Hello,

We rent out courts and run coaching sessions at eleven tennis centres. Our coaches lose about a quarter of each lesson picking up balls. We'd like a small robot that finds tennis balls on the court by itself, collects them and carries them until someone takes them away. Coaches will start it from a phone. We expect to take 120 a year.

It should hold 50 balls (2.9 kg), and a player must be able to take them all away in one lift, without tools. Balls measure 65.3 to 68.6 mm. On each pass it should clear a strip at least 280 mm wide. With a full load on a level hard court it should still do 0.7 m/s. A charge must last two hours. We already stock 19 V, 2 A chargers with a 5.5 x 2.1 mm plug, so please use those; charging overnight is fine.

Coaches take it from court to court in a car boot. Empty, it should stay within 900 x 550 x 250 mm and 8 kg.

It works in dry weather on flat hard, carpet and clay courts, with a lot of ball fluff about. It will run into walls at full speed with a full load, and that mustn't break it. It will also meet fences and nets at a slant, and shouldn't get stuck on them.

Our limit is EUR 1,300 each ex works, with any tooling spread over the first three years. How and where you make it is up to you.

Regards,
Equipment manager

**Design reasoning**

**What the court asks for**

Fifty balls take 50 x 0.157 = 7.9 litres, or about 13 litres heaped at 60% packing. I plan for 6.9 kg empty, so the moving mass is 9.8 kg.

The wall sets the structure. The motors give 0.87 m/s at 11.1 V but 0.99 on a fresh pack's 12.6 V, so the controller must cap the speed at 0.87, which isn't in the model yet. At 0.87 m/s the robot carries 0.5 x 9.8 x 0.87² = 3.7 J, or 1.85 J for each of two front corners. Stopping in 12 mm with a steadily rising force needs 2 x 1.85 / 0.012, about 300 N a corner. That is the main load case. The second is the largest ball squeezed in the pickup, which I estimate at 80 N.

**Where 50 balls go**

A hopper on top of the drive unit is the obvious layout. Over a base of 330 by 290 mm, 13 litres lie 137 mm deep. The hopper's floor can't sit lower than the end of the ball ramp, at 115 mm. That makes 252 mm before any ball has to get in over the top, so it breaks the height limit.

The balls therefore go behind, in a towed basket 451 by 310 by 187 mm. Fixing it rigidly to the frame would let its castors lift the drive wheels off an uneven court. Instead it hangs on two 10 mm pins, 35 mm behind the axle, and can pitch 3 degrees down and 4 up. At the castors, 380 mm back, that is 20 and 27 mm. The pins drop into open hooks with a mouth 25 mm wide, so a player lifts the full basket straight off. About a third of the ball load rests on the pins and the rest on the rear castors.

**Getting a ball off the ground**

A driven drum above the ball, set to the same squeeze, would push down with up to 80 N. The front part of the robot weighs only about 55 N, so the drum would lift it. Two upright wheels squeeze the ball from the sides, and their forces cancel within the frame.

The wheels are 62 mm in diameter and leave a gap of 60 mm, so balls are squeezed by 5.3 to 8.6 mm. Tyres of soft rubber, 11 mm thick, share that squeeze. The spindles lean 25 degrees forward, which points the rim's motion up the ramp. The ramp starts at 25 degrees and curves to 58, and a curved roof turns the ball rearward. Both are 3 mm acetal, on which felt slides well. The channel is 78 mm wide.

The ball's centre must rise about 130 mm, which takes 1.6 m/s. Accelerating 58 g to that over 42 mm of contact takes 1.8 N, or 0.027 N m a wheel. A 6.3:1 gearmotor gives 0.067 N m rated and 0.27 at stall. Its 1,480 rpm is 4.8 m/s at the rim, which leaves room for slip and friction. Drawing the largest ball in against the squeeze takes more for a moment: at 10 degrees before the nip about 62 x tan 10° x 0.031 = 0.34 N m a wheel, above stall. The wheel's own spin has to carry it through. A tyre of about 45 g stores 0.37 J at 1,480 rpm, and its side of the squeeze takes 80 x 0.0043 / 2 = 0.17 J, so it can; this is to be tested.

The squeeze doesn't go into the motor. Each wheel has its own 6 mm stainless shaft in two 626 bearings, 12 mm apart. The wheel's middle is 19.5 mm from the nearer bearing, which carries 80 x 31.5 / 12 = 210 N. The shaft sees 80 x 19.5 / 21.2 = 74 MPa there. An Oldham coupling takes up misalignment to the motor.

**Driving**

Rolling resistance, taken as 5% of the weight, is 4.8 N. Accelerating at 0.5 m/s² adds 4.9 N. On 90 mm wheels that is 0.22 N m each. A 50:1 motor of the same family gives 0.48 N m rated and 1.9 at stall, and runs at 185 rpm without load. The wheel sits on the gearbox shaft, because it carries no more than about 35 N.

**A wide mouth that survives fences**

The channel takes one ball, but the strip must be 280 mm wide. Fixed cheeks would catch on a slanting fence. Powered arms would need two more motors and bridges, and the price limit speaks against those. I use two spring-loaded arms that stand open at 49 degrees and fold 40 degrees inward. A fence met at less than 41 degrees pushes inside the hinge and folds the arm. Its outer edge then moves from 247 to 180 mm off centre, still outside the basket's 155 mm.

A wall straight ahead presses the arm on its stop. The foam ring at the tip stands 12 mm outside the hard skirt, and turns so that it rolls along the obstacle. The 300 N acts 84.5 mm from the hinge and the stop only about 15 mm, so the stop sees 1.7 kN. Two steel leaves, 10 by 4 mm, join arm and hinge. The hinge pin takes 1.7 - 0.3 = 1.4 kN, of which 1.05 kN lies across the leaves. With half of that each, they bend at 525 x 20 / 62 = 169 MPa at the hole for the first spring pin, and the pull along them adds 460 / 24 = 19 MPa, which S355 takes and nylon wouldn't.

Each tip also has a castor on a sprung plunger with 3 mm of travel and about 8 N of preload, so a bump of up to 3 mm there doesn't lift a drive wheel. Small hinged guides lead balls from the arms to the pickup, and give way when the robot backs off something.

**Frame and skins at 120 a year**

The price limit decides where tools are worth having. The hood and the rear cover are large, visible and full of detail, so they are injection-moulded in ABS with 2.5 mm walls and 1 degree of draft. The basket is rotationally moulded in HDPE, which suits a big hollow body and needs only a simple mould. The foam rings and the tyres need small moulds. Arms, roots, domes and skirts are sintered in PA12 without tools. Wheel cores are printed in ABS.

The chassis is flat 3 mm aluminium. Steel of 2 mm would be slightly less stiff and twice as heavy. The channel walls are 2 mm steel: they hold the pickup's gap, and aluminium of that thickness would bend three times as far. Slots for the ramp, roof and brackets are laser-cut, so the sheet parts locate each other.

**Power, eyes and leads**

Two hours at an estimated 35 W is 70 Wh. An 11.1 V, 8.8 Ah pack holds 98 Wh. Four stalled motors draw 22 A, under the 25 A fuse. The charger on the control board takes 19 V from the socket in the left side. A red latching stop button with a 40 mm head stands on the hood at the right rear, where its body has room behind the computer and beside the channel wall. Its break contact is in series with the power button's.

A camera looks forward, 10 degrees down, for balls. Four ultrasonic modules and a distance sensor in each dome watch for obstacles. The control board sits on the left channel wall and the computer on the right one. Six leads cross in front of the chute, held in a comb. The arm leads run through the hollow roots with slack at the hinge. The basket has no wiring.

**Building and mending it**

The chute, with pickup and boards, is built aside and lowered on to the chassis. Drive units, hooks, battery and arms follow, then the rear cover, the hood and the basket. The wheel slots in the chassis let a drive unit move outward and lift out while the chute stays in. Loops in the hood's leads let it be set aside before it is unplugged.

**Check against the brief**

- Size: met, 789 x 494 x 248 mm empty against 900 x 550 x 250. The hood ends at 222 mm, and the stop button stands 26 mm above it. Heaped balls reach 242 mm.
- Mass: 6.9 kg against 8 is an estimate; to be weighed.
- 50 balls: they fit, heaped 22 mm above the rim. Whether thrown balls fill the basket that far, and all stay in when it is lifted, is to be tested.
- One lift, no tools: the basket lifts off its open hooks without tools; that every ball stays in is to be tested.
- Strip: 324 mm between the rings; that balls from its edges always run in is to be tested.
- Finding and picking up balls of every size on hard, carpet and clay courts, with fluff about, and the start by phone: to be tested.
- Speed: 0.82 m/s calculated with a full load at 11.1 V, against 0.7 asked; to be tested. Below about 9.6 V it would fall short, so the controller must end the run before that.
- Run time: 98 / 35 = 2.8 hours calculated; to be tested.
- Charger: its plug fits the socket. At 2 A, charging takes somewhat over 4.4 hours by calculation; to be tested.
- Slanting fences and nets: the arms fold below 41 degrees. Above that the robot must sense the fence and back off; to be tested.
- Wall at full speed: holds by calculation if both tips share it, and both leaves in each arm, but not on one tip alone, where the hinge leaves would yield; to be tested with a full load, straight and askew. The other weak spot is where each root meets the chassis. Two pins 40 mm apart take 24 N m, about 600 N each, and 150 N each of direct push. The worse one sees about 670 N. Pegs of the root's own nylon would carry that on 8 x 1.7 mm, at 49 MPa, about their yield. The pins are therefore of steel, 8 mm thick and 19.5 mm deep in the root. If a wall met one tip alone and that tip took all 3.7 J in the same 12 mm, it would see 2 x 3.7 / 0.012, about 620 N, and the worse pin 1.4 kN. A pin tilts in its hole, so the nylon at the mouth sees about 4.5 times the mean pressure: 4.5 x 1,400 / (8 x 19.5) = 40 MPa. The hinge leaves would reach 350 + 39 = 389 MPa, above the 355 of their steel. They must be made thicker, and sized for the lower one taking over half, as it lies level with the ring. Whether the foam ring stops that much before the hard skirt touches is to be tested.
- Price: not costed. Parts, labour and the tools' share over 360 robots must be priced against the EUR 1,300. Passive arms, one motor family, few moulds and tool-free small parts serve it.

Other trade-offs: the skirts run 6 mm and the ramp's lip 6.7 mm above the court, so it needs flat ground. The power button cuts all drives, and the red button on the hood cuts them in the same way. Fingers or hair can get into the pickup wheels, so the pickup must also stop by itself when anything holds it longer than a ball does. A ball is through in 2 x 0.042 / 1.6 = 0.05 s; the controller is to stop both pickup motors when either draws more than half its stall current for 0.2 s, and the drive wheels with them, so that the robot doesn't pull on what is caught. After either stop the drives it cut must stay off until a coach starts them again from the phone. The model has neither rule so far. In 0.2 s the rim can run 0.2 x 4.8 = 0.96 m, so the hazard stays open: a guard, or a pickup that runs only for a ball in view, must be worked out. Before release both stops must be tried with wheels and pickup running, and the second one with hair too, which may slow the wheels less than a finger does. The drives have no brake.

design.py (build123d, millimetres) builds the pieces and their assembly, and ends with product, the parts list, where each made piece names the folder of its shop programs. Its other words: bodies: what moves as one, the first standing still; joins: how the copies of a body hold; joints: a tree, each at 0 in the pose drawn; stops: copies that meet at the end of a range; rolls: how it runs on the floor; springs: their two ends; cables: drawn only; order: each copy with the way it comes from, and how far; show: about six seconds of the product at work; along: threaded on before the wire is fixed; carries: the load of its use; yearly: how many are made in a year; spec: the ratings, loads, sizes and flows of such a product; drives: what moves each axis; tools: tool points with their payload. Part 1 of 3:

FILE: design.py
"""HS a tennis ball collecting robot. x points forward from the seam of the covers, y to its left, z up."""

from functools import cache
from math import cos, dist, radians, sin, sqrt, tan

from build123d import *


ADD, CUT, KEEP = Mode.ADD, Mode.SUBTRACT, Mode.INTERSECT
X, Y, Z = Vector(1, 0, 0), Vector(0, 1, 0), Vector(0, 0, 1)
SIDES = (1, -1)  # left, right

BALL_D, NAP = 67, 0.15  # the nap gives where balls touch
CLEAR = {2.2: 2.4, 2.5: 2.7, 2.9: 3.2, 3: 3.4, 4: 4.5, 5: 5.5, 6: 6.6}  # clearance holes
PILOT = {2.2: 1.7, 2.9: 2.3}  # for thread-forming screws
INSERT = {3: (4, 6), 4: (5, 8)}  # heat-set inserts: hole, length
CLINCH_HOLE = {3: 4.2, 4: 5.4}
STANDOFF_D, STANDOFF_L = 4.2, 10
TAB_PLAY, LEAD_IN = 0.15, 0.8  # round a tab in its slot; the chamfer at the mouth of a sintered bore or slot

# Chassis and drive
DECK, CHASSIS_T = 25, 3  # height of its upper face, thickness
AXLE_X, WHEEL_D, WHEEL_W, WHEEL_Y, WHEEL_CORE_D = 13, 90, 18, 125, 70
AXLE_Z = WHEEL_D / 2
WHEEL_SLOT, SLOT_Y = (86, 24), 126  # lets a drive unit slide out from under the chute's wall, and lift out
THROAT = ((66, 39.5), (104, 39.5), (104, 95))  # the cut-out for ramp and pickup wheels
MOTOR_D, MOTOR_OFFSET, MOTOR_PCD, SHAFT_D, SHAFT_OUT, FLAT = 37, 7, 31, 6, 22, 2.5  # 37D gearmotor; FLAT: from the axis
MOTOR_HOLES, MOTOR_SCREWS = range(30, 360, 60), (30, 90, 270, 330)
DRIVE_MOTOR, PICKUP_MOTOR = (24, 31, 15), (19.5, 31, 0)  # lengths of gearbox, motor and encoder
BRACKET_T, BRACKET_W, BRACKET_H, BRACKET_FOOT, BRACKET_HOLES = 2, 40, AXLE_Z - DECK, 28, (16, 13)
BRACKET_TABS, TAB_L = (22, 26), 2.5  # a tab on each side of the foot locates the bracket
HUB_D, HUB_L, HUB_PILOT, HUB_PCD, HUB_GAP, FELT_T = 25, 10, (12, 3), 19, 7.2, 5  # the hub runs 0.2 clear of the felt
HUB_HOLES = (45, 135, 225, 315)
MOTOR_FACE_Y = WHEEL_Y - WHEEL_W / 2 - HUB_GAP
RIM_T, RIM_LIP = 3, 2

# Pickup and chute
NIP_X, NIP_Z, PICKUP_Y, PICKUP_D, PICKUP_W, PICKUP_CORE_D, ENTRY = 118, 42, 61, 62, 24, 40, 25  # tyres of 35 Shore A take half of the squeeze
PICKUP = Plane((NIP_X, 0, NIP_Z), x_dir=(cos(radians(ENTRY)), 0, -sin(radians(ENTRY))), z_dir=(sin(radians(ENTRY)), 0, cos(radians(ENTRY))))  # z along the spindles
BEARING_D, BEARING_W, SPACER_L = 19, 6, 6  # 626
BLOCK_Z, BLOCK_FLOOR, BLOCK_HALF, BLOCK_OUT, BLOCK_HOLES, KEEPER_R, KEEPER_T = 14.5, 2, 18, 14, 11, 13, 1.5
BEARING_STACK, END_FLOAT = 2 * BEARING_W + SPACER_L, 0.1
BLOCK_H = BLOCK_FLOOR + BEARING_STACK + END_FLOAT
COUPLING_D, COUPLING_L, COUPLING_Z = 17, 20, 37.5  # Oldham
COUPLING_HUB, COUPLING_BORE, COUPLING_SCREW, TENON = 7.5, 6.5, 3.5, (4, 2)  # each hub bottoms on its shaft's end
GUARD_D = 23
PICKUP_FACE = COUPLING_Z + COUPLING_L - COUPLING_BORE + SHAFT_OUT
WALL_T, WALL_Y = 2, PICKUP_Y - BRACKET_H  # WALL_Y: its outer face
CHUTE_Y = WALL_Y - WALL_T
WALL_FEET, WALL_TAB, WALL_FOOT, WALL_SCREWS, FOOT_HOLE_Y, MOTOR_NOTCH = ((-26, -8), (44, 80)), (34, 41), 19, (-17, 52, 72), 51, 42
WALL_TOP, WALL_EAR, EAR_SCREW_Z = 218, (165, 205), 185
LINER_T = 3  # ramp and deflector are of acetal, on which the ball slides
LIP_DROP, RAMP_RUN, RAMP_R, CLIMB, RAMP_END_X = 36, 8, 120, 58, 9  # LIP_DROP: from the nip down to the ramp's lip
ROOF_START, ROOF_RUN, ROOF_R, ROOF_TURN = (95, 130), 45, 100, 45
RAMP_TABS, ROOF_TABS = ((52, 68), (99, 115)), ((12, 28), (48, 62), (99, 116))  # along each from its front edge
BRIDGE_BOSSES, BRIDGE_BOSS, BRIDGE_T = ((110, 120), (110, 180), (66, 206)), 8, 2.4
BARRIER_AT = (76, 80)

# Electrics
BOARD_AT, BOARD_SIZE, BOARD_T, BOARD_CHAMFER = (67, 150), (110, 104), 1.6, 8  # the chamfer clears the hood's slope
BOARD_HOLES = [(u, v) for u in (48, -48) for v in (44, -46)]
LOAD_PADS = ((20.6, -5), (35.4, -35))  # plated holes at which the motors' supply is tried under full load
COMPUTER_AT, COMPUTER_SIZE, COMPUTER_HOLES = (78, 160), (56, 85), (49, 58)  # the middle of its four holes
SOCKETS = {"battery": (45, -29), "button": (31, 11), "charge": (49, 33), "thermistor": (39.5, 46), "left drive": (22, -45), "right drive": (-3, -45), "left pickup": (-39, -45), "right pickup": (-21, -45),
           "left arm": (3, 46), "right arm": (-9, 46), "left nose": (-21, 46), "right nose": (-33, 46), "emitter": (-49, 28), "receiver": (-49, 19), "stop": (-49, -7), "computer": (23, 46)}  # on the board
CROSSING_X, COMB_T = 132, 6
CROSSINGS = {"right pickup": (137, 3.5), "stop": (143, 2), "receiver": (149, 2.5), "computer": (172, 4.5), "right arm": (180, 3), "right nose": (186, 2)}  # height and diameter of the leads that cross the chute
BATTERY_X, BATTERY_SIZE = -64, (70, 112, 38)
STRAP_LIP = (20, 16)  # half width and depth of the lips that hold the pack fore and aft
STRAP_T, STRAP_W, STRAP_FOOT, STRAP_HOLE_Y, PAD_T, PAD_GAP = 1.5, 40, 20, 68, 3, 2.1
PORT_T, PORT_W, PORT_FOOT, PORT_Z, PORT_D, PORT_SCREWS = 1.5, 20, 23, 39, 12, (10, 18)
SONAR_BOARD, SONAR_BACK, CAN_D, CAN_L, CAN_PITCH = (45, 20, 1.6), 4.5, 16, 12, 26
SONAR_SOCKET = (19.5, 3)  # a JST SH socket opens toward each short edge: its mouth from the middle, its axis behind the board's face
RANGER_BOARD, RANGER_HOLES, RANGER_R, SH_SOCKET = (20, 12, 1.6), 7.5, 20, (6, 4.5, 2.9)  # the time-of-flight sensor in each dome; RANGER_R: its back from the tip's axis

# Covers
SHELL, DRAFT, INSIDE_R = 2.5, 1, 1
HOOD_TOP, CREASE_X, CREASE_R, SLOPE = 222, 94, 30, 31.5
NOSE_X, CHIN_Z = 226, 84
NOSE_Z = HOOD_TOP - (NOSE_X - CREASE_X) * tan(radians(SLOPE))
NOSE = Plane((NOSE_X, 0, NOSE_Z), x_dir=(cos(radians(SLOPE)), 0, -sin(radians(SLOPE))), z_dir=(sin(radians(SLOPE)), 0, cos(radians(SLOPE))))  # x down the slope, z out of it
HOOD_Y, SHOULDER_Y, SHOULDER_Z, SHOULDER_X, TOP_Y, NOSE_Y = 106, 103, 201, 87, 95, 102
POD_FRONT, POD_INNER_FRONT, POD_REAR = 132, 149, -106
POD_Y = {POD_FRONT: 141, 0: 146, POD_REAR: 148}  # half width at the chassis
POD_EDGE_Z = {POD_FRONT: 101, 0: 104, POD_REAR: 99}
POD_RIDGE_Z = {0: 118, POD_REAR: 101}
POD_LEAN, POD_R, SEAM = 6, 5, 0.4
APRON_X, APRON_Z = 64, 74  # the hood's side wall goes on down between drive tyre and electronics
SADDLE_Y, SADDLE_Z = 100, {0: 92, POD_REAR: 77}  # the low middle of the rear cover
POST_AT, POST_L = (-88, 84), 45
OUTLET_Y, OUTLET_TOP = 40, 217
RECESS_X, RECESS_Y, RECESS_FLOOR = 144, (25, 47), 117  # rear wall; half width there and at the nose
VENT_Z, VENT = 161, (12, 2.5)  # the slot in the recess's rear wall
LEAD_WINDOW = (20, 12)  # at the foot of that wall; a USB plug passes
PANE_T, PANE_LAP, PANE_DROP = 2, 3, 27
BUTTON_X, BUTTON_Y, BUTTON_NOTCH = 69, 138, 15
JACK_X, JACK_Y, JACK_NOTCH = -56, 141.5, 18
STOP_AT, STOP_D, STOP_L = (30, -55), 16, 30  # the stop button on the hood's top: place, thread, depth below the top
POD_SCREWS = ((92, 1), (122, 1), (92, -1))  # x and side
POD_SCREW_Z = 43
NOSE_SONAR, CAN_PROUD, CLAMP_T, CLAMP_SCREWS = (72, -15), 3, 1.5, (14, -30)
NOSE_RIM, NOSE_RIB, GLUE_GAP = 7, -42, 0.1  # the depth of the panel's rim and ribs, the place of the cross rib
BEZEL_X, BEZEL_W, BEZEL_TOP, BEZEL_SCREWS = (-46, -4.5), 57, -2.5, (194, 20)
DISPLAY_SIZE, DISPLAY_SINK = (34.6, 47.8, 2.2), 2.5  # the bezel's rim takes a knock on the pane, and the glass lies clear below it
CAMERA_SIZE, LENS, CAMERA_AT, CAMERA_DIP = (16, 19), (12, 4), (207, 129), 10  # it sees from 0.2 m ahead to above the horizon

# Arms
HINGE_X, HINGE_Y, SPLAY, FOLD, NOSE_R = 218, 120, 49, 40, 11
STOP_R, STOP_Z, STOP_HALF, STOP_PLAY = 6.5, (28.5, 40.5), 25, 0.5  # the lug that ends the arm's fold: inner radius, bottom and top, half its angle, room in its groove
ROOT_TOP, ROOT_END, TONGUE_X, TONGUE_TOP, ROOT_SCREWS = 95, 220, 84, 56, ((92, 127), (136, 116))
ROOT_SEAM, ROOT_DIMPLE = (-10, 1), (-4, 37, 3)  # from the hinge pin: the groove between the two pockets, and the small hole below them
ROOT_PEGS, PEG_D, PEG_L, PEG_OUT = ((91, 116), (129, 130)), 8, 24, 4.5  # steel pins that locate the root and take a knock's moment; PEG_OUT: how far they stand out below it
PLAY, TIE_X, ARM_LEAD = 0.3, 100, 3  # PLAY: on each side of a sintered face that runs or slides in
HINGE_PIN, GUIDE_PIN = 6, 4
LEAF_T, LEAF_Z, LEAF_EYE, LEAF_HALF, LEAF_L, LEAF_DOWELS, LEAF_PLAY = 4, (47, 69), 8, 5, 58, (20, 52), 0.2
DOWEL, DOWEL_Z = (4, 40), 33
ARM_Z, ARM_OUT, ARM_IN, ARM_FRONT, ARM_L = (20, 97), (12, 8), -8, 71, 112  # ARM_OUT: the outer face at the bottom and the top
FOOT_TOP, FOOT_Y, FOOT_NOTCH, LUG_T = 48, (-29, -32), (26, 37, 40), 4
EYES_AT, EYE_D, COVER_T, COVER_SCREWS = (40, 84), 14, 5.5, ((14, 92), (64, 54))
LEAD_Z, THIN_LEAD = EYES_AT[1], 2
GUIDE_AT, GUIDE_ANGLE, GUIDE_L, GUIDE_W, GUIDE_TAIL, GUIDE_SWING = (17, -23), 174, 76, 16, 15, 30
GUIDE_H, GUIDE_Z = FOOT_TOP - ARM_Z[0], (FOOT_TOP + ARM_Z[0]) / 2
ROLLER_D, ROLLER_H, GUIDE_SCREW_X = 18, 6, 56
ARM_SPRING = dict(wire=1.2, r=4.5, coils=6, leg=15, vee=180 - SPLAY, free=50)
GUIDE_SPRING = dict(wire=0.7, r=3.2, coils=6, leg=14, vee=180 - GUIDE_SWING, free=55)

# Tips
DISC_Z, DOME_D, DOME_TOP, DOME_R, DOME_T = (60, 66), 57, 113, 25, 2
DOME_TABS, TAB_W, BARB, DOME_WINDOW = (0, 120, 240), 8, 0.6, (14, 7, 81)
NECK_W, NECK_TOP = 14, 72  # the rib that carries a knock from the tip into the arm
RING_D, RING_Z, RING_T, RING_CHAMFER = 85, (30, 56.5), 5, 4.5
SKIRT_D, SKIRT_Z, SKIRT_T, JOURNAL_D, JOURNAL_SCREWS = 61, (6, 40), 2.4, 30, 10.5
BUSH_D, BUSH_FLANGE, RING_STRETCH = 34, (40, 1.5), 1
PLUNGER_D, PLUNGER_TOP, ROD_D, TIP_TRAVEL, SPRING_SEAT, TOWER_TOP = 12, 50, 5, 3, 73, 76
TIP_SPRING = dict(wire=0.7, outer=8, active_coils=9, free_length=35, fitted_length=SPRING_SEAT - PLUNGER_TOP)
CASTOR_H, CASTOR_D, CASTOR_W, CASTOR_TRAIL, CASTOR_STEM = 31, 25, 12, 9, 12

# Basket
BASKET_T, BASKET_FRONT, BASKET_CREASE = 3.5, -4, -160
BASKET_Y = (143, 155, 147)  # half width at the front, the crease and the rear
BASKET_REAR, BASKET_R, EDGE_R = -455, 42, 6
RAIL_T, RAIL_W, REAR_CASTOR = 2, 36, (-402, 102)
BASKET_FLOOR, RIM_Z = CASTOR_H + RAIL_T, 220
BASKET_ROWS = ((BASKET_FLOOR, 8, 12), (56, 7, 11), (84, 0, 3), (198, 0, 0), (RIM_Z, 7, 7))  # height, how far the sides and the rear are drawn in
FLOOR_BEADS, BEAD_SIZE, BEAD_DEPTH = (-178, -312), (10, 250), 3
STEP_X, SHELF_Z, TROUGH_Y, TROUGH_DEPTH, MOUTH_Y, MOUTH_Z = -110, (122, 105), 80, 24, 100, 130
PIVOT_X, PIVOT_Z, PIVOT_D, PITCH = -22, 106, 10, (-3, 4)
PIN_SLEEVE, CASTOR_SLEEVE = 7, 8  # steel sleeves take the screws' pull off the basket's wall
REAR_HOLE_D, REAR_HOLE_Z = 5, 120
HOOK_T, HOOK_W, HOOK_Y, HOOK_TOP, HOOK_FOOT, HOOK_HOLES, HOOK_MOUTH = 4, 28, 91, 115, 26, (7, 73), 25  # HOOK_Y: its outer face

# A full load as it lies: the balls that touch the basket, and those that only other balls carry
OUTER_BALLS = [
    (-216, -101, 70), (-339, -45, 70), (-148, -112, 70), (-148, 47, 70), (-206, 112, 70), (-409, -51, 70), (-343, 96, 70), (-148, -43, 70),
    (-268, 37, 70), (-337, 27, 70), (-287, -99, 70), (-409, 42, 70), (-205, 9, 70), (-271, -32, 70), (-274, 106, 70), (-369, -107, 70),
    (-147, 106.2, 101.5), (-415.8, -98.2, 117.2), (-415.8, -4.5, 117.9), (-103.4, -35.8, 119.6), (-103.4, 39.8, 119.6), (-251.9, -115.4, 124.8), (-183.7, -117.3, 126.5), (-240.6, 115.7, 127.4),
    (-48.7, 2, 128.4), (-339.7, 113, 152.3), (-417.1, 43, 165.3), (-378.8, -111.9, 180.6), (-279.8, 114.7, 182.4),
]
INNER_BALLS = [
    (-203.6, -46.7, 107.4), (-198.2, 60.6, 112.4), (-303.8, 68.6, 117.1), (-158.8, 2, 118.6), (-370.5, 62.2, 121), (-247.5, 1.5, 123.1), (-306.7, -29.8, 126.8), (-352.7, -78.6, 128.5),
    (-155.9, -61.9, 152.1), (-358.8, 4, 152.1), (-252.8, -56.3, 156.6), (-182, 106.3, 158.7), (-252.7, 57.9, 159.1), (-403, -51.6, 163.8), (-200.6, -14.5, 168.4), (-119.2, 2, 172.7),
    (-281.9, 1.5, 180.7), (-170.7, 44.1, 181.2), (-313.9, -67.1, 182), (-356.8, 59.7, 189.4), (-394.1, -2.6, 208.8),
]
BALLS = sorted(OUTER_BALLS + INNER_BALLS, key=lambda at: at[2])


def sine(angle):
    return sin(radians(angle))


def cosine(angle):
    return cos(radians(angle))


def polar(r, angle):
    return r * cosine(angle), r * sine(angle)


def flank(y):
    """A plane whose sketch is drawn in x and z, at this y; it extrudes toward -y."""
    return Plane.XZ.offset(-y)


def level(z):
    return Plane.XY.offset(z)


def outline(points, plane=Plane.XY):
    """A sketch through (u, v) or (u, v, corner radius)."""
    with BuildSketch(plane) as sketch:
        Polygon(*[p[:2] for p in points], align=None)
        for u, v, r in (p for p in points if len(p) == 3):
            fillet(sketch.vertices().sort_by_distance((u, v, 0))[0], r)
    return sketch.sketch


def mirrored(points):
    """The whole of an outline whose upper half is given."""
    return [*points, *[(p[0], -p[1], *p[2:]) for p in points[::-1] if p[1]]]


def prism(points, plane, depth, mode=ADD):
    extrude(outline(points, plane), amount=depth, dir=plane.z_dir, mode=mode)


def block(xs, ys, zs, mode=ADD, at=Plane.XY):
    prism([(xs[0], ys[0]), (xs[1], ys[0]), (xs[1], ys[1]), (xs[0], ys[1])], at.offset(zs[0]), zs[1] - zs[0], mode)


def rod(start, way, d, length, mode=ADD):
    with Locations(Plane(start, z_dir=way)):
        Cylinder(d / 2, length, align=(Align.CENTER, Align.CENTER, Align.MIN), mode=mode)


def hole(start, way, d, depth):
    rod(start, way, d, depth, CUT)


def turned(profile, mode=ADD, at=Plane.XY):
    """Revolves (radius, height) or (radius, height, corner radius) about z."""
    revolve(outline(profile, Plane(at.origin, x_dir=at.x_dir, z_dir=-at.y_dir)), Axis(at.origin, at.z_dir), mode=mode)


def sector(centre, radii, zs, angles, mode=ADD):
    """A piece of a ring round an upright axis, from one angle to the other."""
    plane = Plane((*centre, 0), x_dir=(*polar(1, angles[0]), 0), z_dir=(*polar(1, angles[0] - 90), 0))
    section = outline([(radii[0], zs[0]), (radii[1], zs[0]), (radii[1], zs[1]), (radii[0], zs[1])], plane)
    revolve(section, Axis(plane.origin, Z), angles[1] - angles[0], mode=mode)


def lead_in(mouth, way, d):
    """Chamfers the mouth of a bore."""
    turned([(0, 0), (d / 2 + LEAD_IN, 0), (d / 2, LEAD_IN), (0, LEAD_IN)], CUT, Plane(mouth, z_dir=way))


def facet(a, b, c, outward, inset=0):
    """Cuts off what lies outward of the plane through three points."""
    normal = (Vector(b) - Vector(a)).cross(Vector(c) - Vector(a)).normalized()
    normal *= 1 if normal.dot(outward) > 0 else -1
    split(bisect_by=Plane(Vector(a) - normal * inset, z_dir=normal), keep=Keep.BOTTOM)


def round_room(room):
    """Rounds the sharp edges of a cover's room, all but those at its open underside."""
    def kink(edge):
        a, b = (face.normal_at(edge @ 0.5) for face in room.faces() if any(edge.is_same(e) for e in face.edges()))
        return a.get_angle(b)

    fillet([edge for edge in room.edges() if edge.center().Z > DECK and kink(edge) > 45], INSIDE_R)


def between(table, x):
    """The value at x, on straight lines through the table's entries."""
    keys = sorted(table)
    a, b = next(((a, b) for a, b in zip(keys, keys[1:]) if x <= b), keys[-2:])
    return table[a] + (table[b] - table[a]) * (x - a) / (b - a)


def pod_side(x, z):
    return between(POD_Y, x) - POD_LEAN * (z - DECK) / (POD_EDGE_Z[0] - DECK)


def handed(part, side):
    """The left piece as it is, or its mirror image for the right."""
    return part if side > 0 else mirror(part, Plane.XZ, mode=Mode.PRIVATE)


def flange(start, end, out, fold, leg, t):
    """Bends a flange on to a plate. start to end is the heel, where the two outer faces would meet; out leads from the plate to it, fold along the leg."""
    start, end, out, fold = map(Vector, (start, end, out, fold))
    plane = Plane(start, x_dir=out, z_dir=out.cross(fold))
    section = outline([(-2 * t - 0.5, 0), (0, 0, 2 * t), (0, leg), (-t, leg), (-t, t, t), (-2 * t - 0.5, t)], plane)
    extrude(section, amount=(end - start).length, dir=(end - start).normalized())


def seam_x(z):
    """The back of the hood, which leans forward by the draft."""
    return (z - DECK) * tan(radians(DRAFT))


def corners(centre, size):
    return [(centre[0] + i * size[0] / 2, centre[1] + j * size[1] / 2) for i in SIDES for j in SIDES]


def rectangle(centre, size):
    a, b, d, c = corners(centre, size)
    return [a, b, c, d]


# ---------------------------------------------------------------- Covers


@cache
def hood_form(inset):
    """The faceted hood, carried down to the chassis and on past the nose; with an inset, the room inside it."""
    low, front, drop = DECK - bool(inset), NOSE_X + 5 + inset, inset * tan(radians(SLOPE / 2))
    front_z = HOOD_TOP - inset - (front - CREASE_X + drop) * tan(radians(SLOPE))
    with BuildPart() as form:
        prism([(seam_x(low) + inset, low), (front + 6, low), (front, front_z), (CREASE_X - drop, HOOD_TOP - inset, CREASE_R - inset), (seam_x(HOOD_TOP - inset) + inset, HOOD_TOP - inset)], flank(120), 240)
        for s in SIDES:
            shoulder, crease = (SHOULDER_X, s * SHOULDER_Y, SHOULDER_Z), (CREASE_X, s * TOP_Y, HOOD_TOP)
            facet(shoulder, (0, s * SHOULDER_Y, SHOULDER_Z), (0, s * HOOD_Y, CHIN_Z), Y * s, inset)
            facet(shoulder, crease, (0, s * TOP_Y, HOOD_TOP), Y * s, inset)
            facet(shoulder, crease, (NOSE_X, s * NOSE_Y, NOSE_Z), Y * s, inset)
        if inset >= SHELL:
            round_room(form)
    return form.part


def pod_wall(inset):
    """Cuts along the left front pod's outer wall."""
    facet((0, pod_side(0, 100), 100), (0, POD_Y[0], DECK), (POD_FRONT, POD_Y[POD_FRONT], DECK), Y, inset)


@cache
def pod_form(inset):
    """The left front pod; with an inset, the room inside it, open below, behind and toward the chute."""
    past = bool(inset)
    with BuildPart() as form:
        prism([(seam_x(DECK - past) - past, DECK - past), (160, DECK - past), (160, 125), (seam_x(125) - past, 125)], flank(150), 60)
        facet((0, HOOD_Y - 7 - past, DECK), (1, HOOD_Y - 7 - past, DECK), (0, HOOD_Y - 5 - past, 125), -Y)
        pod_wall(inset)
        facet(*[(x, POD_Y[x] - POD_LEAN, POD_EDGE_Z[x]) for x in (0, POD_FRONT)], (0, HOOD_Y, POD_RIDGE_Z[0]), Z, inset)
        facet((POD_FRONT, POD_Y[POD_FRONT], DECK), (POD_INNER_FRONT, HOOD_Y, DECK), (POD_INNER_FRONT - seam_x(100), HOOD_Y, 100), X, inset)
        top = form.faces().sort_by(Axis.Z)[-1].edges()
        fillet([top.sort_by(Axis.Y)[-1], top.sort_by(Axis.X)[-1]], POD_R - inset)
        if inset:
            round_room(form)
    return form.part


def recess_y(x):
    return between({RECESS_X: RECESS_Y[0], NOSE_X: RECESS_Y[1]}, x)


@cache
def recess_form(grow):
    """The camera recess, with its draft; grown by the wall, its outside."""
    with BuildPart() as form:
        plans = [(z, grow + seam_x(z) - seam_x(NOSE_Z)) for z in (RECESS_FLOOR - grow, 210)]
        loft([outline(mirrored([(x, recess_y(x) + g) for x in (RECESS_X - g, NOSE_X + 30)]), level(z)) for z, g in plans], ruled=True)
    return form.part


@cache
def rebate_form(grow=0):
    """The pane's rebate; grown by the wall, the seat under it."""
    lap = PANE_LAP + 0.3 + grow
    with BuildPart() as form:
        add(recess_form(lap + 0.3))
        block((-120, 20), (-60, 60), (-PANE_T - grow, 5), KEEP, NOSE)
    return form.part


@cache
def apron_form():
    """The left apron, drafted on all sides."""
    top = POD_RIDGE_Z[0] - 1
    inner, outer, draft = HOOD_Y - SHELL - 1, HOOD_Y - 0.3, seam_x(top) - seam_x(APRON_Z)
    with BuildPart() as form:
        loft([outline([(seam_x(top) + d, inner + d), (APRON_X - d, inner + d), (APRON_X - d, outer - d), (seam_x(top) + d, outer - d)], level(z)) for z, d in ((APRON_Z, draft), (top, 0))], ruled=True)
    return form.part


@cache
def hood_outside():
    """Hood and pods as one solid, blended where the pods' tops run into its sides."""
    with BuildPart() as form:
        add([hood_form(0), *[handed(pod_form(0), s) for s in SIDES]])
        fillet([e for e in form.edges().filter_by(GeomType.LINE) if e.length > 100 and abs(e.center().Z - POD_RIDGE_Z[0]) < 5 and abs(abs(e.center().Y) - HOOD_Y) < 2], POD_R)
    return form.part


def port_notch(x, width):
    """A round-topped notch in the left wall, for the button or the socket."""
    prism([(x - width / 2 - 0.4, DECK), (x + width / 2 + 0.4, DECK), (x + width / 2, PORT_Z + width / 2, width / 2 - 0.2), (x - width / 2, PORT_Z + width / 2, width / 2 - 0.2)], flank(152), 14, CUT)


def pod_screw(x, side):
    """Where a screw's head bears on the pod, and the wall's normal there."""
    return Vector(x, side * pod_side(x, POD_SCREW_Z), POD_SCREW_Z), Vector((POD_Y[0] - POD_Y[POD_FRONT]) / POD_FRONT, side, POD_LEAN / (POD_EDGE_Z[0] - DECK)).normalized()


REAR_NORMAL = Vector(-cosine(DRAFT), 0, sine(DRAFT))
HOOD_HOLES = [(*pod_screw(x, s), CLEAR[2.2]) for x, s in POD_SCREWS]
HOOD_HOLES += [(Vector(seam_x(EAR_SCREW_Z), s * FOOT_HOLE_Y, EAR_SCREW_Z), REAR_NORMAL, CLEAR[3]) for s in SIDES]


@cache
def hood_moulding():
    """The hood as it leaves the mould, before its side holes are drilled."""
    with BuildPart() as well:
        add([recess_form(SHELL), rebate_form(SHELL)])
        add(hood_form(SHELL / 2), mode=KEEP)
    with BuildPart() as mouth:
        block((POD_FRONT - 10, 165), (HOOD_Y - 8, 150), (DECK, TONGUE_TOP + 1))
        pod_wall(SHELL)
    chin_x = NOSE_X - (NOSE_Z - CHIN_Z) * tan(radians(SLOPE))
    with BuildPart() as hood:
        add(hood_outside())
        add([hood_form(SHELL), *[handed(pod_form(SHELL), s) for s in SIDES]], mode=CUT)
        add([well.part, *[handed(apron_form(), s) for s in SIDES]])
        add([recess_form(0), rebate_form(), *[handed(mouth.part, s) for s in SIDES]], mode=CUT)
        (width, height), low = LEAD_WINDOW, RECESS_FLOOR - SHELL
        prism([(-width / 2 - 0.3, low), (width / 2 + 0.3, low), (width / 2, RECESS_FLOOR + height), (-width / 2, RECESS_FLOOR + height)], Plane.YZ.offset(RECESS_X - SHELL - 1), SHELL + 1.6, CUT)
        block((RECESS_X - 2 * SHELL, RECESS_X), (-VENT[0] / 2, VENT[0] / 2), (VENT_Z - VENT[1] / 2, VENT_Z + VENT[1] / 2), CUT)
        beyond = NOSE.from_local_coords((0, 0, 40))
        prism([(POD_INNER_FRONT + 0.5, 0), (260, 0), (260, beyond.Z), (beyond.X, beyond.Z), (chin_x, CHIN_Z), (POD_INNER_FRONT + 2, CHIN_Z)], flank(120), 240, CUT)
        half = [(HOOD_Y - 3, 0), (HOOD_Y - 4, SADDLE_Z[0]), (OUTLET_Y + 2, SADDLE_Z[0]), (OUTLET_Y, OUTLET_TOP, 6)]
        prism([*half, *[(-p[0], *p[1:]) for p in half[::-1]]], Plane.YZ.offset(-1), 10, CUT)
        port_notch(BUTTON_X, BUTTON_NOTCH)
        hole((*STOP_AT, HOOD_TOP), -Z, STOP_D + 0.4, SHELL)
        for s in SIDES:
            hole((BEZEL_SCREWS[0], s * BEZEL_SCREWS[1], RECESS_FLOOR), -Z, CLEAR[2.9], SHELL)
    return hood.part


def make_hood():
    with BuildPart() as hood:
        add(hood_moulding())
        for at, normal, d in HOOD_HOLES:
            hole(at + normal, -normal, d, SHELL + 3)
    return hood.part


def make_nose_panel():
    """Closes the nose and carries two ultrasonic modules; its rim is glued into the hood. Drawn in the nose's frame."""
    (y, z), low = NOSE_SONAR, (CHIN_Z + 2.6 - NOSE_Z) / cosine(SLOPE)
    with BuildPart() as pockets:
        for zs in ((low + SHELL, NOSE_RIB - SHELL), (NOSE_RIB, 0)):
            for ys in ((-110, -RECESS_Y[1] - 6), (-RECESS_Y[1] - 3.5, RECESS_Y[1] + 3.5), (RECESS_Y[1] + 6, 110)):
                block((-NOSE_RIM, -SHELL), ys, zs, at=NOSE)
        add(hood_form(2 * SHELL), mode=KEEP)
    with BuildPart() as panel:
        block((-NOSE_RIM, 0), (-110, 110), (low, 0), at=NOSE)
        add(hood_form(SHELL + GLUE_GAP), mode=KEEP)
        add([pockets.part, recess_form(SHELL + 0.8)], mode=CUT)
        seat = RECESS_Y[1] + PANE_LAP + SHELL + 3 * PLAY
        block((-NOSE_RIM, 0), (-seat, seat), (-2 * SHELL - PLAY, 0), CUT, NOSE)
        under = RECESS_FLOOR - SHELL
        face_x = lambda height: NOSE_X - (NOSE_Z - height) * tan(radians(SLOPE)) - 1
        prism([(BEZEL_SCREWS[0] - 6, under), (face_x(under), under), (face_x(under - 7), under - 7), (face_x(under - 3) - 6, under - 3), (BEZEL_SCREWS[0] - 6, under - 3)], flank(28), 56)
        for s in SIDES:
            hole((BEZEL_SCREWS[0], s * BEZEL_SCREWS[1], under), -Z, CLEAR[2.9], 3)
            hole((BEZEL_SCREWS[0], s * BEZEL_SCREWS[1], under - 3), -Z, 7, 40)  # for the driver
            for k in SIDES:
                can, boss = (NOSE.from_local_coords(p) for p in ((0, s * y + k * CAN_PITCH / 2, z), (0, s * y + k * CLAMP_SCREWS[0], CLAMP_SCREWS[1])))
                rod(can, -NOSE.x_dir, CAN_D + 3.6, CAN_L - CAN_PROUD)
                hole(can, -NOSE.x_dir, CAN_D + 0.4, CAN_L)
                rod(boss, -NOSE.x_dir, 7, CAN_L - CAN_PROUD + SONAR_BACK)
                hole(boss - NOSE.x_dir * SHELL, -NOSE.x_dir, PILOT[2.9], CAN_L)
    with BuildPart() as laid:
        add(NOSE.location.inverse() * panel.part)
    return laid.part


def make_sonar_clamp():
    """Presses a nose module on to its collars."""
    with BuildPart() as clamp:
        half = [(19, -5, 3), (19, 5, 2), (12, 5, 2), (12, 22, 3)]  # narrow between the module's sockets
        prism([*half, *[(-p[0], *p[1:]) for p in half[::-1]]], Plane.XY, CLAMP_T)
        for k in SIDES:
            hole((k * CLAMP_SCREWS[0], 0, 0), Z, CLEAR[2.9], CLAMP_T)
        hole((0, NOSE_SONAR[1] - CLAMP_SCREWS[1], 0), Z, 8, CLAMP_T)
    return clamp.part


def make_window():
    """The clear pane over the recess, bent down over the nose; drawn in the nose's frame."""
    back = (RECESS_X - PANE_LAP - NOSE_X) / cosine(SLOPE) + 1
    edge = lambda x, z: recess_y(NOSE.from_local_coords((x, 0, z)).X)
    heel, narrow = -2 * PANE_T, edge(-PANE_T, -PANE_DROP) - 0.8
    with BuildPart() as pane:
        prism(mirrored([(back, edge(back, -PANE_T) + PANE_LAP), (heel - 2, edge(heel - 2, -PANE_T) + PANE_LAP), (heel - 2, narrow), (heel, narrow)]), level(-PANE_T), PANE_T)
        flange((0, -narrow, 0), (0, narrow, 0), X, -Z, PANE_DROP, PANE_T)
    return pane.part


BEZEL_MIDDLE, DISPLAY_SEAT = sum(BEZEL_X) / 2, BEZEL_TOP - DISPLAY_SINK - DISPLAY_SIZE[2]
SIGHT = Plane((CAMERA_AT[0], 0, CAMERA_AT[1]), x_dir=(sine(CAMERA_DIP), 0, cosine(CAMERA_DIP)), z_dir=(cosine(CAMERA_DIP), 0, -sine(CAMERA_DIP)))  # the camera's front; z along its sight


def make_camera_bezel():
    """Holds the display under the pane and the camera below it."""
    back, front = (NOSE.from_local_coords((x, 0, BEZEL_TOP)) for x in BEZEL_X)
    heel = back - NOSE.z_dir * 8
    length, width, _ = DISPLAY_SIZE
    with BuildPart() as bezel:
        prism([(back.X, back.Z), (front.X, front.Z), (front.X - (front.Z - RECESS_FLOOR) * tan(radians(SLOPE)), RECESS_FLOOR), (heel.X, RECESS_FLOOR), (heel.X, heel.Z)], flank(BEZEL_W / 2), BEZEL_W)
        block((BEZEL_MIDDLE - length / 2 - PLAY, BEZEL_MIDDLE + length / 2 + PLAY), (-width / 2 - PLAY, width / 2 + PLAY), (DISPLAY_SEAT, 0), CUT, NOSE)
        half = CAMERA_SIZE[1] / 2 + 0.2
        block((-half, half), (-half, half), (-40, 0), CUT, SIGHT)
        block((-41, -33), (-half, half), (-24, 0), CUT, NOSE)  # the display's lead
        hole(SIGHT.origin, SIGHT.z_dir, LENS[0] + 0.6, 15)
        for s in SIDES:
            hole((BEZEL_SCREWS[0], s * BEZEL_SCREWS[1], RECESS_FLOOR), Z, PILOT[2.9], 9)
            side = SIGHT.origin - SIGHT.z_dir * CAMERA_SIZE[0] / 2 + Y * s * half
            hole(side, Y * s, 2.4, 3)
            hole(side + Y * s * 2.8, Y * s, 5, BEZEL_W / 2)
    return bezel.part


def saddle_section(x, inset):
    foot, edge, ridge, low = (between({k: v for k, v in table.items() if k <= 0}, x) for table in (POD_Y, POD_EDGE_Z, POD_RIDGE_Z, SADDLE_Z))
    half = [(foot - inset, DECK - bool(inset)), (foot - POD_LEAN - inset, edge - inset, POD_R - inset), (HOOD_Y - inset / 5, ridge - inset), (SADDLE_Y + 1 + inset, ridge - inset), (SADDLE_Y - 1 + inset, low - inset)]
    return outline([*half, *[(-p[0], *p[1:]) for p in half[::-1]]], Plane.YZ.offset(x))


@cache
def rear_form(inset):
    """Both rear pods and the saddle between them, carried on past the seam; with an inset, the room inside."""
    with BuildPart() as form:
        loft([saddle_section(x, inset) for x in (10 + inset, POD_REAR - 1)], ruled=True)
        facet((POD_REAR, 0, DECK), (POD_REAR, 1, DECK), (POD_REAR + seam_x(100), 0, 100), -X, inset)
        if inset:
            round_room(form)
    return form.part


def post_well(side, grow, mode):
    """A dimple in the saddle that takes a screw down to a post."""
    floor = DECK + POST_L + SHELL - grow
    top = between(SADDLE_Z, POST_AT[0]) + (3 if mode == CUT else -1)
    turned([(0, floor), (4 + grow, floor), (4.3 + grow, top), (0, top)], mode, Plane((POST_AT[0], side * POST_AT[1], 0)))


def make_rear_cover():
    with BuildPart() as cover:
        add(rear_form(0))
        add(rear_form(SHELL), mode=CUT)
        facet((0, 0, DECK), (0, 1, DECK), (seam_x(100), 0, 100), X, SEAM)
        port_notch(JACK_X, JACK_NOTCH)
        for s in SIDES:
            post_well(s, SHELL, ADD)
            post_well(s, 0, CUT)
            hole((POST_AT[0], s * POST_AT[1], DECK + POST_L), Z, CLEAR[3], SHELL)
            block((PIVOT_X - HOOK_W / 2 - 0.5, PIVOT_X + HOOK_W / 2 + 0.5), (s * (HOOK_Y - HOOK_T - 0.5), s * (HOOK_Y + 0.5)), (80, 95), CUT)
    return cover.part


# ---------------------------------------------------------------- Basket


def basket_plan(z, inset=0):
    """The basket's outline at this height, as corners with their radii."""
    side, rear = (between({row[0]: row[k] for row in BASKET_ROWS}, z) for k in (1, 2))
    front, crease, back = (y - side - inset for y in BASKET_Y)
    return mirrored([(BASKET_FRONT - inset, front, EDGE_R + 4 - inset), (BASKET_CREASE, crease, 300 - inset), (BASKET_REAR + rear + inset, back, BASKET_R - side - inset)])


def shelf_z(x):
    return between({BASKET_FRONT: SHELF_Z[0], STEP_X: SHELF_Z[1]}, x)


@cache
def basket_form(inset=0):
    """The basket as a closed solid; with an inset, the room inside it."""
    heights = [BASKET_FLOOR + inset, *[row[0] for row in BASKET_ROWS[1:-1]], RIM_Z - inset]
    with BuildPart() as step:
        for ys, depth in (((-170, 170), TROUGH_DEPTH), ((TROUGH_Y, 170), 0), ((-170, -TROUGH_Y), 0)):
            prism([(STEP_X, 0), (10, 0), (10, shelf_z(10) - depth), (STEP_X, shelf_z(STEP_X) - depth)], flank(ys[1]), ys[1] - ys[0])
        if inset:
            offset(amount=inset, kind=Kind.ARC)
    with BuildPart() as form:
        loft([outline(basket_plan(z, inset), level(z)) for z in heights], ruled=True)
        ends = form.faces().sort_by(Axis.Z)
        fillet(ends[0].edges() + ends[-1].edges(), EDGE_R - inset)
        for x in FLOOR_BEADS:  # against warping
            (width, length), top = BEAD_SIZE, BASKET_FLOOR + inset
            loft([outline([(*p, 3 + grow) for p in rectangle((x, 0), (width + 2 * grow, length + 2 * grow))], level(z)) for z, grow in ((top, 2 * BEAD_DEPTH + inset / 4), (top + BEAD_DEPTH, inset / 4))], ruled=True, mode=CUT)
        add(step.part, mode=CUT)
    return form.part


RIM_OPENING = basket_plan(RIM_Z - BASKET_T, BASKET_T + 0.2)


def make_basket():
    with BuildPart() as basket:
        add(basket_form())
        add(basket_form(BASKET_T), mode=CUT)
        prism(RIM_OPENING, level(RIM_Z - 2 * BASKET_T), 2 * BASKET_T, CUT)
        block((BASKET_FRONT - 6, 0), (-MOUTH_Y, MOUTH_Y), (MOUTH_Z, RIM_Z), CUT)
        for s in SIDES:
            hole((REAR_CASTOR[0], s * REAR_CASTOR[1], BASKET_FLOOR), Z, CASTOR_SLEEVE, BASKET_T)
            hole((PIVOT_X, s * TROUGH_Y, PIVOT_Z), -Y * s, PIN_SLEEVE, BASKET_T)
        hole((BASKET_REAR, 0, REAR_HOLE_Z), X, REAR_HOLE_D, 2 * BASKET_T)
    return basket.part


def make_castor_rail():
    """Spreads the castors' load under the basket's floor."""
    with BuildPart() as rail:
        prism(mirrored([(-RAIL_W / 2, REAR_CASTOR[1] + 18, 12), (RAIL_W / 2, REAR_CASTOR[1] + 18, 12)]), Plane.XY, RAIL_T)
        for s in SIDES:
            hole((0, s * REAR_CASTOR[1], 0), Z, CLEAR[6], RAIL_T)
    return rail.part


PIVOT_COLLAR, PIVOT_L, PIVOT_CONE = HOOK_Y - HOOK_T - TROUGH_Y - 0.7, 15, 5.5  # the cone leads a basket that is set down 6 aside to the middle
PIVOT_PROFILE = [(PIVOT_D / 2 + PIVOT_CONE - 0.3, 0), (PIVOT_D / 2 + PIVOT_CONE, 0.3), (PIVOT_D / 2 + PIVOT_CONE, PIVOT_COLLAR - PIVOT_CONE), (PIVOT_D / 2, PIVOT_COLLAR), (PIVOT_D / 2, PIVOT_L - 1.5), (PIVOT_D / 2 - 1.5, PIVOT_L)]


def make_basket_pin():
    """Tapped M5 through."""
    with BuildPart() as pin:
        turned([(2.5, 0), *PIVOT_PROFILE, (2.5, PIVOT_L)])
    return pin.part


def make_hook():
    """The basket's pin drops through a V into its fork; the origin is under the heel."""
    half, jaw, seat, top = HOOK_W / 2, PIVOT_D / 2 + 0.15, PIVOT_Z - DECK - PIVOT_D / 2, HOOK_TOP - DECK
    side = [(half, 2 * HOOK_T), (half, top, 1), (HOOK_MOUTH / 2, top), (jaw, top + jaw - HOOK_MOUTH / 2), (jaw, seat, jaw - 0.1)]
    with BuildPart() as hook:
        prism([*side, *[(-p[0], *p[1:]) for p in side[::-1]]], flank(0), HOOK_T)
        flange((-half, 0, 0), (half, 0, 0), -Z, -Y, HOOK_FOOT, HOOK_T)
        for k in SIDES:
            hole((k * HOOK_HOLES[0], HOOK_HOLES[1] - HOOK_Y, 0), Z, CLINCH_HOLE[4], HOOK_T)
    return hook.part


# ---------------------------------------------------------------- Chassis, chute and drives

BRACKET_FEET = [(AXLE_X + k * BRACKET_HOLES[1], MOTOR_FACE_Y - BRACKET_HOLES[0]) for k in SIDES]
HOOK_FEET = [(PIVOT_X + k * HOOK_HOLES[0], HOOK_HOLES[1]) for k in SIDES]
WALL_NUTS = [(x, FOOT_HOLE_Y) for x in WALL_SCREWS]
STRAP_NUT = (BATTERY_X, STRAP_HOLE_Y)
PORTS = ((BUTTON_X, BUTTON_Y), (JACK_X, JACK_Y))
PORT_FEET = [(x, y - back) for x, y in PORTS for back in PORT_SCREWS]


def make_chassis():
    with BuildPart() as chassis:
        front = [(POD_INNER_FRONT - 1, THROAT[2][1], 3), (POD_INNER_FRONT - 1, HOOD_Y + 2), (POD_FRONT, POD_Y[POD_FRONT], 2)]
        prism(mirrored([(*THROAT[0], 3), (*THROAT[1], 3), (*THROAT[2], 8), *front, (0, POD_Y[0]), (POD_REAR, POD_Y[POD_REAR], 2)]), Plane.XY, CHASSIS_T)
        with BuildSketch():
            with Locations(*[(AXLE_X, s * SLOT_Y) for s in SIDES]):
                RectangleRounded(*WHEEL_SLOT, 4)
            with Locations(*[(x, s * y) for x, y in (*BRACKET_FEET, *HOOK_FEET, *WALL_NUTS, *ROOT_SCREWS, STRAP_NUT) for s in SIDES]):
                Circle(CLEAR[4] / 2)
            with Locations(*PORT_FEET, *[(POST_AT[0], s * POST_AT[1]) for s in SIDES]):
                Circle(CLEAR[3] / 2)
            with Locations(*[(x, s * y) for x, y in ROOT_PEGS for s in SIDES]):
                Circle(PEG_D / 2 + TAB_PLAY)
            with Locations(*[(AXLE_X + k * sum(BRACKET_TABS) / 2, s * (MOTOR_FACE_Y + BRACKET_T / 2)) for k in SIDES for s in SIDES]):
                Rectangle(BRACKET_TABS[1] - BRACKET_TABS[0] + 2 * TAB_PLAY, BRACKET_T + 2 * TAB_PLAY)
            with Locations(*[(sum(WALL_TAB) / 2, s * (CHUTE_Y + WALL_T / 2)) for s in SIDES]):
                Rectangle(WALL_TAB[1] - WALL_TAB[0] + 2 * TAB_PLAY, WALL_T + 2 * TAB_PLAY)
        extrude(amount=CHASSIS_T, mode=CUT)
    return chassis.part


def uphill(angle):
    """The way of a ball that climbs rearward at this angle, and the normal above it."""
    return Vector(-cosine(angle), 0, sine(angle)), Vector(sine(angle), 0, cosine(angle))


def on_track(track, along, depth):
    """A point of a liner, so far along it and so deep under its face. It runs straight, turns on an arc toward its face, and runs straight again."""
    start, angle, run, radius, turn, _ = track
    side, arc = (1 if turn > 0 else -1), radius * radians(abs(turn))
    centre = start + uphill(angle)[0] * run + uphill(angle)[1] * side * radius
    on_arc = min(max(along - run, 0), arc)
    way, normal = uphill(angle + turn * on_arc / arc)
    at = centre - normal * side * (radius + depth) + way * (along - run - on_arc)
    return at.X, at.Z


def liner_section(track, y, span=None):
    """The section of a liner at this y, or of the span of it that a tab takes."""
    _, _, run, radius, turn, tail = track
    bend = (run, run + radius * radians(abs(turn)))
    first, last = span or (0, bend[1] + tail)
    marks = [first, *[mark for mark in bend if first < mark < last], last]
    with BuildSketch(flank(y)) as section:
        with BuildLine():
            for depth in (0, LINER_T):
                for a, b in zip(marks, marks[1:]):
                    points = [on_track(track, along, depth) for along in (a, (a + b) / 2, b)]
                    if bend[0] < (a + b) / 2 < bend[1]:
                        ThreePointArc(*points)
                    else:
                        Line(*points[::2])
            for along in (first, last):
                Line(on_track(track, along, 0), on_track(track, along, LINER_T))
        make_face()
    return section.sketch


def tab_slot(track, span):
    """A straight slot for a liner's tab, wider by the tab's bow."""
    ends = (span[0] - TAB_PLAY, span[1] + TAB_PLAY)
    a, b = (Vector(on_track(track, along, 0)) for along in ends)
    bow = (Vector(on_track(track, sum(span) / 2, 0)) - (a + b) / 2).length
    return [on_track(track, along, depth) for depth, way in ((-TAB_PLAY, ends), (LINER_T + bow + TAB_PLAY, ends[::-1])) for along in way]


RAMP_LIP = PICKUP.origin - PICKUP.z_dir * LIP_DROP
RAMP_KNEE_X = RAMP_LIP.X - RAMP_RUN * cosine(ENTRY) - RAMP_R * (sine(CLIMB) - sine(ENTRY))
RAMP = (RAMP_LIP, ENTRY, RAMP_RUN, RAMP_R, CLIMB - ENTRY, (RAMP_KNEE_X - RAMP_END_X) / cosine(CLIMB))  # start, slope, run, radius, turn, second run
ROOF = (Vector(ROOF_START[0], 0, ROOF_START[1]), CLIMB, ROOF_RUN, ROOF_R, -ROOF_TURN, 0)
LINERS = ((RAMP, RAMP_TABS), (ROOF, ROOF_TABS))


def liner(track, tabs):
    """A bent sheet between the chute's walls, with tabs that stand in their slots."""
    half = CHUTE_Y - TAB_PLAY
    with BuildPart() as sheet:
        extrude(liner_section(track, half), amount=2 * half, dir=-Y)
        for span in tabs:
            extrude(liner_section(track, WALL_Y, span), amount=2 * WALL_Y, dir=-Y)
    return sheet.part


def make_ramp():
    """Its lip runs 6.7 above the court, and bends ahead of the first tabs."""
    return liner(RAMP, RAMP_TABS)


def make_deflector():
    """The chute's roof, which turns the ball rearward; the last tabs hold the end that the ball strikes."""
    return liner(ROOF, ROOF_TABS)


def make_bridge():
    """Ties the chute's walls together; the leads that cross in front of it are pressed into its comb."""
    x, front = BRIDGE_BOSSES[0][0], CROSSING_X + 5
    low, top = (pick(z for z, _ in CROSSINGS.values()) + 4.5 * s for pick, s in ((min, -1), (max, 1)))
    with BuildPart() as bridge:
        with BuildSketch(flank(CHUTE_Y)):
            for a, b in zip(BRIDGE_BOSSES, BRIDGE_BOSSES[1:]):
                SlotCenterPoint((Vector(a) + Vector(b)) / 2, b, BRIDGE_T)
            with Locations(*BRIDGE_BOSSES):
                Circle(BRIDGE_BOSS / 2)
        extrude(amount=2 * CHUTE_Y)
        prism([(x, low), (front, low, 2), (front, top, 2), (x + 8, top), (x, top - 8)], flank(CHUTE_Y), COMB_T)
        for z, d in CROSSINGS.values():
            hole((CROSSING_X, CHUTE_Y, z), -Y, d + 0.2, COMB_T)
            prism([(CROSSING_X, z - 0.3 * d), (front, z - 0.6 * d), (front, z + 0.6 * d), (CROSSING_X, z + 0.3 * d)], flank(CHUTE_Y), COMB_T, CUT)
        for x, z in BRIDGE_BOSSES:
            hole((x, -CHUTE_Y, z), Y, PILOT[2.9], 2 * CHUTE_Y)
    return bridge.part


STANDOFFS = {1: [(BOARD_AT[0] + u, BOARD_AT[1] + v) for u, v in BOARD_HOLES], -1: corners(COMPUTER_AT, COMPUTER_HOLES)}
PICKUP_FOOT_Z = PICKUP_FACE - BRACKET_T - BRACKET_HOLES[0]
PICKUP_MOUNTS = [PICKUP.from_local_coords((k * x, 0, z)) for x, z in ((BLOCK_HOLES, BLOCK_Z + BLOCK_H / 2), (BRACKET_HOLES[1], PICKUP_FOOT_Z)) for k in SIDES]
EAR_NUT = Vector(seam_x(EAR_SCREW_Z), FOOT_HOLE_Y, EAR_SCREW_Z) - REAR_NORMAL * SHELL

def channel_wall(side):
    on_pickup = lambda x, z, *r: (PICKUP.from_local_coords((x, 0, z)).X, PICKUP.from_local_coords((x, 0, z)).Z, *r)
    (x0, x1), (x2, x3) = WALL_FEET
    heel, notch_top = DECK + 2 * WALL_T, AXLE_Z + MOTOR_OFFSET + MOTOR_NOTCH / 2
    ear = [EAR_NUT + Y * (CHUTE_Y - FOOT_HOLE_Y) + Vector(sine(DRAFT), 0, cosine(DRAFT)) * (z - EAR_SCREW_Z) for z in WALL_EAR]
    back = [p - REAR_NORMAL * 2 * WALL_T for p in ear]
    edge_x = lambda z: back[0].X + (z - back[0].Z) * tan(radians(DRAFT))
    with BuildPart() as wall:
        tab = [(WALL_TAB[0], DECK - TAB_L, 0.5), (WALL_TAB[1], DECK - TAB_L, 0.5), (WALL_TAB[1], heel)]
        legs = [(x0, heel), (x1, heel), (x1, notch_top, MOTOR_NOTCH / 2 - 1), (WALL_TAB[0], notch_top, MOTOR_NOTCH / 2 - 1), *tab, (x2, heel), (x3, heel), (x3, heel + 4)]
        seat, reach = PICKUP_FACE - BRACKET_T, BRACKET_TABS[1] + 2  # the motor bracket's tabs rest on this edge
        nose = [on_pickup(-27, -14, 3), on_pickup(-27, BLOCK_Z, 7), on_pickup(BLOCK_HALF - 1, BLOCK_Z, 4), on_pickup(reach, seat, 1), on_pickup(-reach - 3, seat, 2)]  # set back, so that a ball meets the tyre first
        top = [(123, 198, 6), (90, WALL_TOP, 6), (edge_x(WALL_TOP), WALL_TOP, 2), (edge_x(84), 84, 4), (x0, 64, 6)]
        prism([*legs, *nose, *top], flank(WALL_Y), WALL_T)
        for a, b in WALL_FEET:
            flange((a, CHUTE_Y, DECK), (b, CHUTE_Y, DECK), -Z, Y, WALL_FOOT, WALL_T)
        flange(*ear, REAR_NORMAL, Y, WALL_FOOT, WALL_T)
        hole(EAR_NUT, -REAR_NORMAL, CLINCH_HOLE[3], WALL_T)
        for x, y in WALL_NUTS:
            hole((x, y, DECK), Z, CLINCH_HOLE[4], WALL_T)
        with BuildSketch(flank(WALL_Y)):
            with Locations(*[(p.X, p.Z) for p in PICKUP_MOUNTS]):
                Circle(CLEAR[4] / 2)
            with Locations(*BRIDGE_BOSSES):
                Circle(CLEAR[2.9] / 2)
            with Locations(*STANDOFFS[side]):
                Circle(STANDOFF_D / 2)
            with Locations(BARRIER_AT):
                Circle(3.1)
        extrude(amount=WALL_T, mode=CUT)
        for track, tabs in LINERS:
            for span in tabs:
                prism(tab_slot(track, span), flank(WALL_Y), WALL_T, CUT)
    return handed(wall.part, side)


def make_left_wall():
    return channel_wall(1)


def make_right_wall():
    return channel_wall(-1)


def motor_hole(angle):
    x, y = polar(MOTOR_PCD / 2, angle)
    return Vector(MOTOR_OFFSET + x, y, 0)


def make_motor_bracket():
    """For a 37D gearmotor, whose shaft is the z axis; the motor bolts to either face."""
    half, top = BRACKET_W / 2, MOTOR_OFFSET + BRACKET_W / 2
    with BuildPart() as bracket:
        heel, end, (inner, outer) = 2 * BRACKET_T - BRACKET_H, -BRACKET_H - TAB_L, BRACKET_TABS
        prism(mirrored([(heel, inner), (end, inner, 0.5), (end, outer, 0.5), (heel + 4, outer), (heel + 10, half), (top, half, half - 4)]), Plane.XY, BRACKET_T)
        flange((-BRACKET_H, -half, BRACKET_T), (-BRACKET_H, half, BRACKET_T), -X, -Z, BRACKET_FOOT, BRACKET_T)
        hole((0, 0, 0), Z, 12.2, BRACKET_T)
        for angle in MOTOR_SCREWS:
            hole(motor_hole(angle), Z, CLEAR[3], BRACKET_T)
        for k in SIDES:
            hole((-BRACKET_H, k * BRACKET_HOLES[1], -BRACKET_HOLES[0]), X, CLINCH_HOLE[4], BRACKET_T)
    return bracket.part


def make_felt_washer():
    with BuildPart() as felt:
        turned([(5.8, 0), (12, 0), (12, FELT_T), (5.8, FELT_T)])
    return felt.part


HUB_PROFILE = [(HUB_D / 2 - 0.5, 0), (HUB_D / 2, 0.5), (HUB_D / 2, HUB_L), (HUB_PILOT[0] / 2, HUB_L), (HUB_PILOT[0] / 2, HUB_L + HUB_PILOT[1] - 0.5), (HUB_PILOT[0] / 2 - 0.5, HUB_L + HUB_PILOT[1])]


def make_hub():
    """Reamed for a 6 mm shaft with a flat; four M3 for the wheel, one M4 for the set screw."""
    with BuildPart() as hub:
        turned([(SHAFT_D / 2, 0), *HUB_PROFILE, (SHAFT_D / 2, HUB_L + HUB_PILOT[1])])
        for angle in HUB_HOLES:
            hole((*polar(HUB_PCD / 2, angle), 0), Z, 3, HUB_L)
        hole((0, 0, HUB_L / 2), X, 4, HUB_D)
    return hub.part


def wheel_core(d, width):
    """A rim with a lip for the tyre, a web at the outer face, six ribs and a boss that sits on the hub's pilot."""
    r, boss, seat = d / 2, HUB_D / 2 + 2, HUB_PILOT[0] / 2 + 0.15
    with BuildPart() as core:
        turned([(seat, HUB_L + 0.5), (seat + 0.5, HUB_L), (boss, HUB_L), (boss, width - RIM_T), (r - RIM_T, width - RIM_T), (r - RIM_T, 0), (r - 0.6, 0), (r, 0.6),
                (r, width - RIM_LIP), (r + RIM_LIP, width - RIM_LIP), (r + RIM_LIP, width), (0, width), (0, HUB_L + 5.6), (seat, HUB_L + 5.6)])
        with BuildSketch(level(HUB_L + 1)):
            with PolarLocations((boss + r - RIM_T) / 2, 6):
                Rectangle(r - RIM_T - boss + 2, 2)
        extrude(amount=width - HUB_L - 2)
        for angle in HUB_HOLES:
            hole((*polar(HUB_PCD / 2, angle), 0), Z, CLEAR[3], width)
    return core.part


def tyre(d, core_d, width, shoulder):
    r, seat = d / 2, core_d / 2 + 0.05  # with the glue line
    with BuildPart() as band:
        turned([(seat, 0), (r, 0, shoulder), (r, width, shoulder), (seat + RIM_LIP, width), (seat + RIM_LIP, width - RIM_LIP), (seat, width - RIM_LIP)])
    return band.part


def make_drive_core():
    return wheel_core(WHEEL_CORE_D, WHEEL_W)


def make_drive_tyre():
    return tyre(WHEEL_D, WHEEL_CORE_D, WHEEL_W, 3)


def make_pickup_core():
    return wheel_core(PICKUP_CORE_D, PICKUP_W)


def make_pickup_tyre():
    return tyre(PICKUP_D, PICKUP_CORE_D, PICKUP_W, 2)


BLOCK_BORE, BLOCK_THREAD = 16, 8


def make_bearing_block():
    """Two 626 bearings in one H7 bore; the face at -x lies on the channel wall."""
    with BuildPart() as housing:
        block((-BRACKET_H, BLOCK_OUT), (-BLOCK_HALF, BLOCK_HALF), (0, BLOCK_H))
        turned([(0, 0), (BLOCK_BORE / 2, 0), (BLOCK_BORE / 2, BLOCK_FLOOR), (BEARING_D / 2, BLOCK_FLOOR), (BEARING_D / 2, BLOCK_H - 0.3), (BEARING_D / 2 + 0.3, BLOCK_H), (0, BLOCK_H)], CUT)
        for k in SIDES:
            hole((0, k * KEEPER_R, BLOCK_H), -Z, 4, BLOCK_THREAD)
            hole((-BRACKET_H, k * BLOCK_HOLES, BLOCK_H / 2), X, 4, BLOCK_THREAD)
    return housing.part


def make_keeper():
    """Holds the bearings' outer rings in the block."""
    with BuildPart() as keeper:
        with BuildSketch():
            RectangleRounded(2 * BLOCK_OUT, 2 * BLOCK_HALF, 4)
            Circle(BLOCK_BORE / 2, mode=CUT)
            with Locations(*[(0, k * KEEPER_R) for k in SIDES]):
                Circle(CLEAR[4] / 2, mode=CUT)
        extrude(amount=KEEPER_T)
    return keeper.part


SPACER_R, INNER_SPACER_R = (BLOCK_BORE / 2, BEARING_D / 2 - 0.05), (3.1, 4.5)


def make_bearing_spacer():
    """Between the outer rings; faced to length with the inner spacer, as a pair."""
    return tube(2 * SPACER_R[0], 2 * SPACER_R[1], SPACER_L)


def make_inner_spacer():
    """Between the inner rings, which are pressed on the shaft before it goes into the block."""
    return tube(2 * INNER_SPACER_R[0], 2 * INNER_SPACER_R[1], SPACER_L)


CLIPS = {4: (9, 0.7), 3.2: (7, 0.6)}  # DIN 6799, by groove: outside, thickness
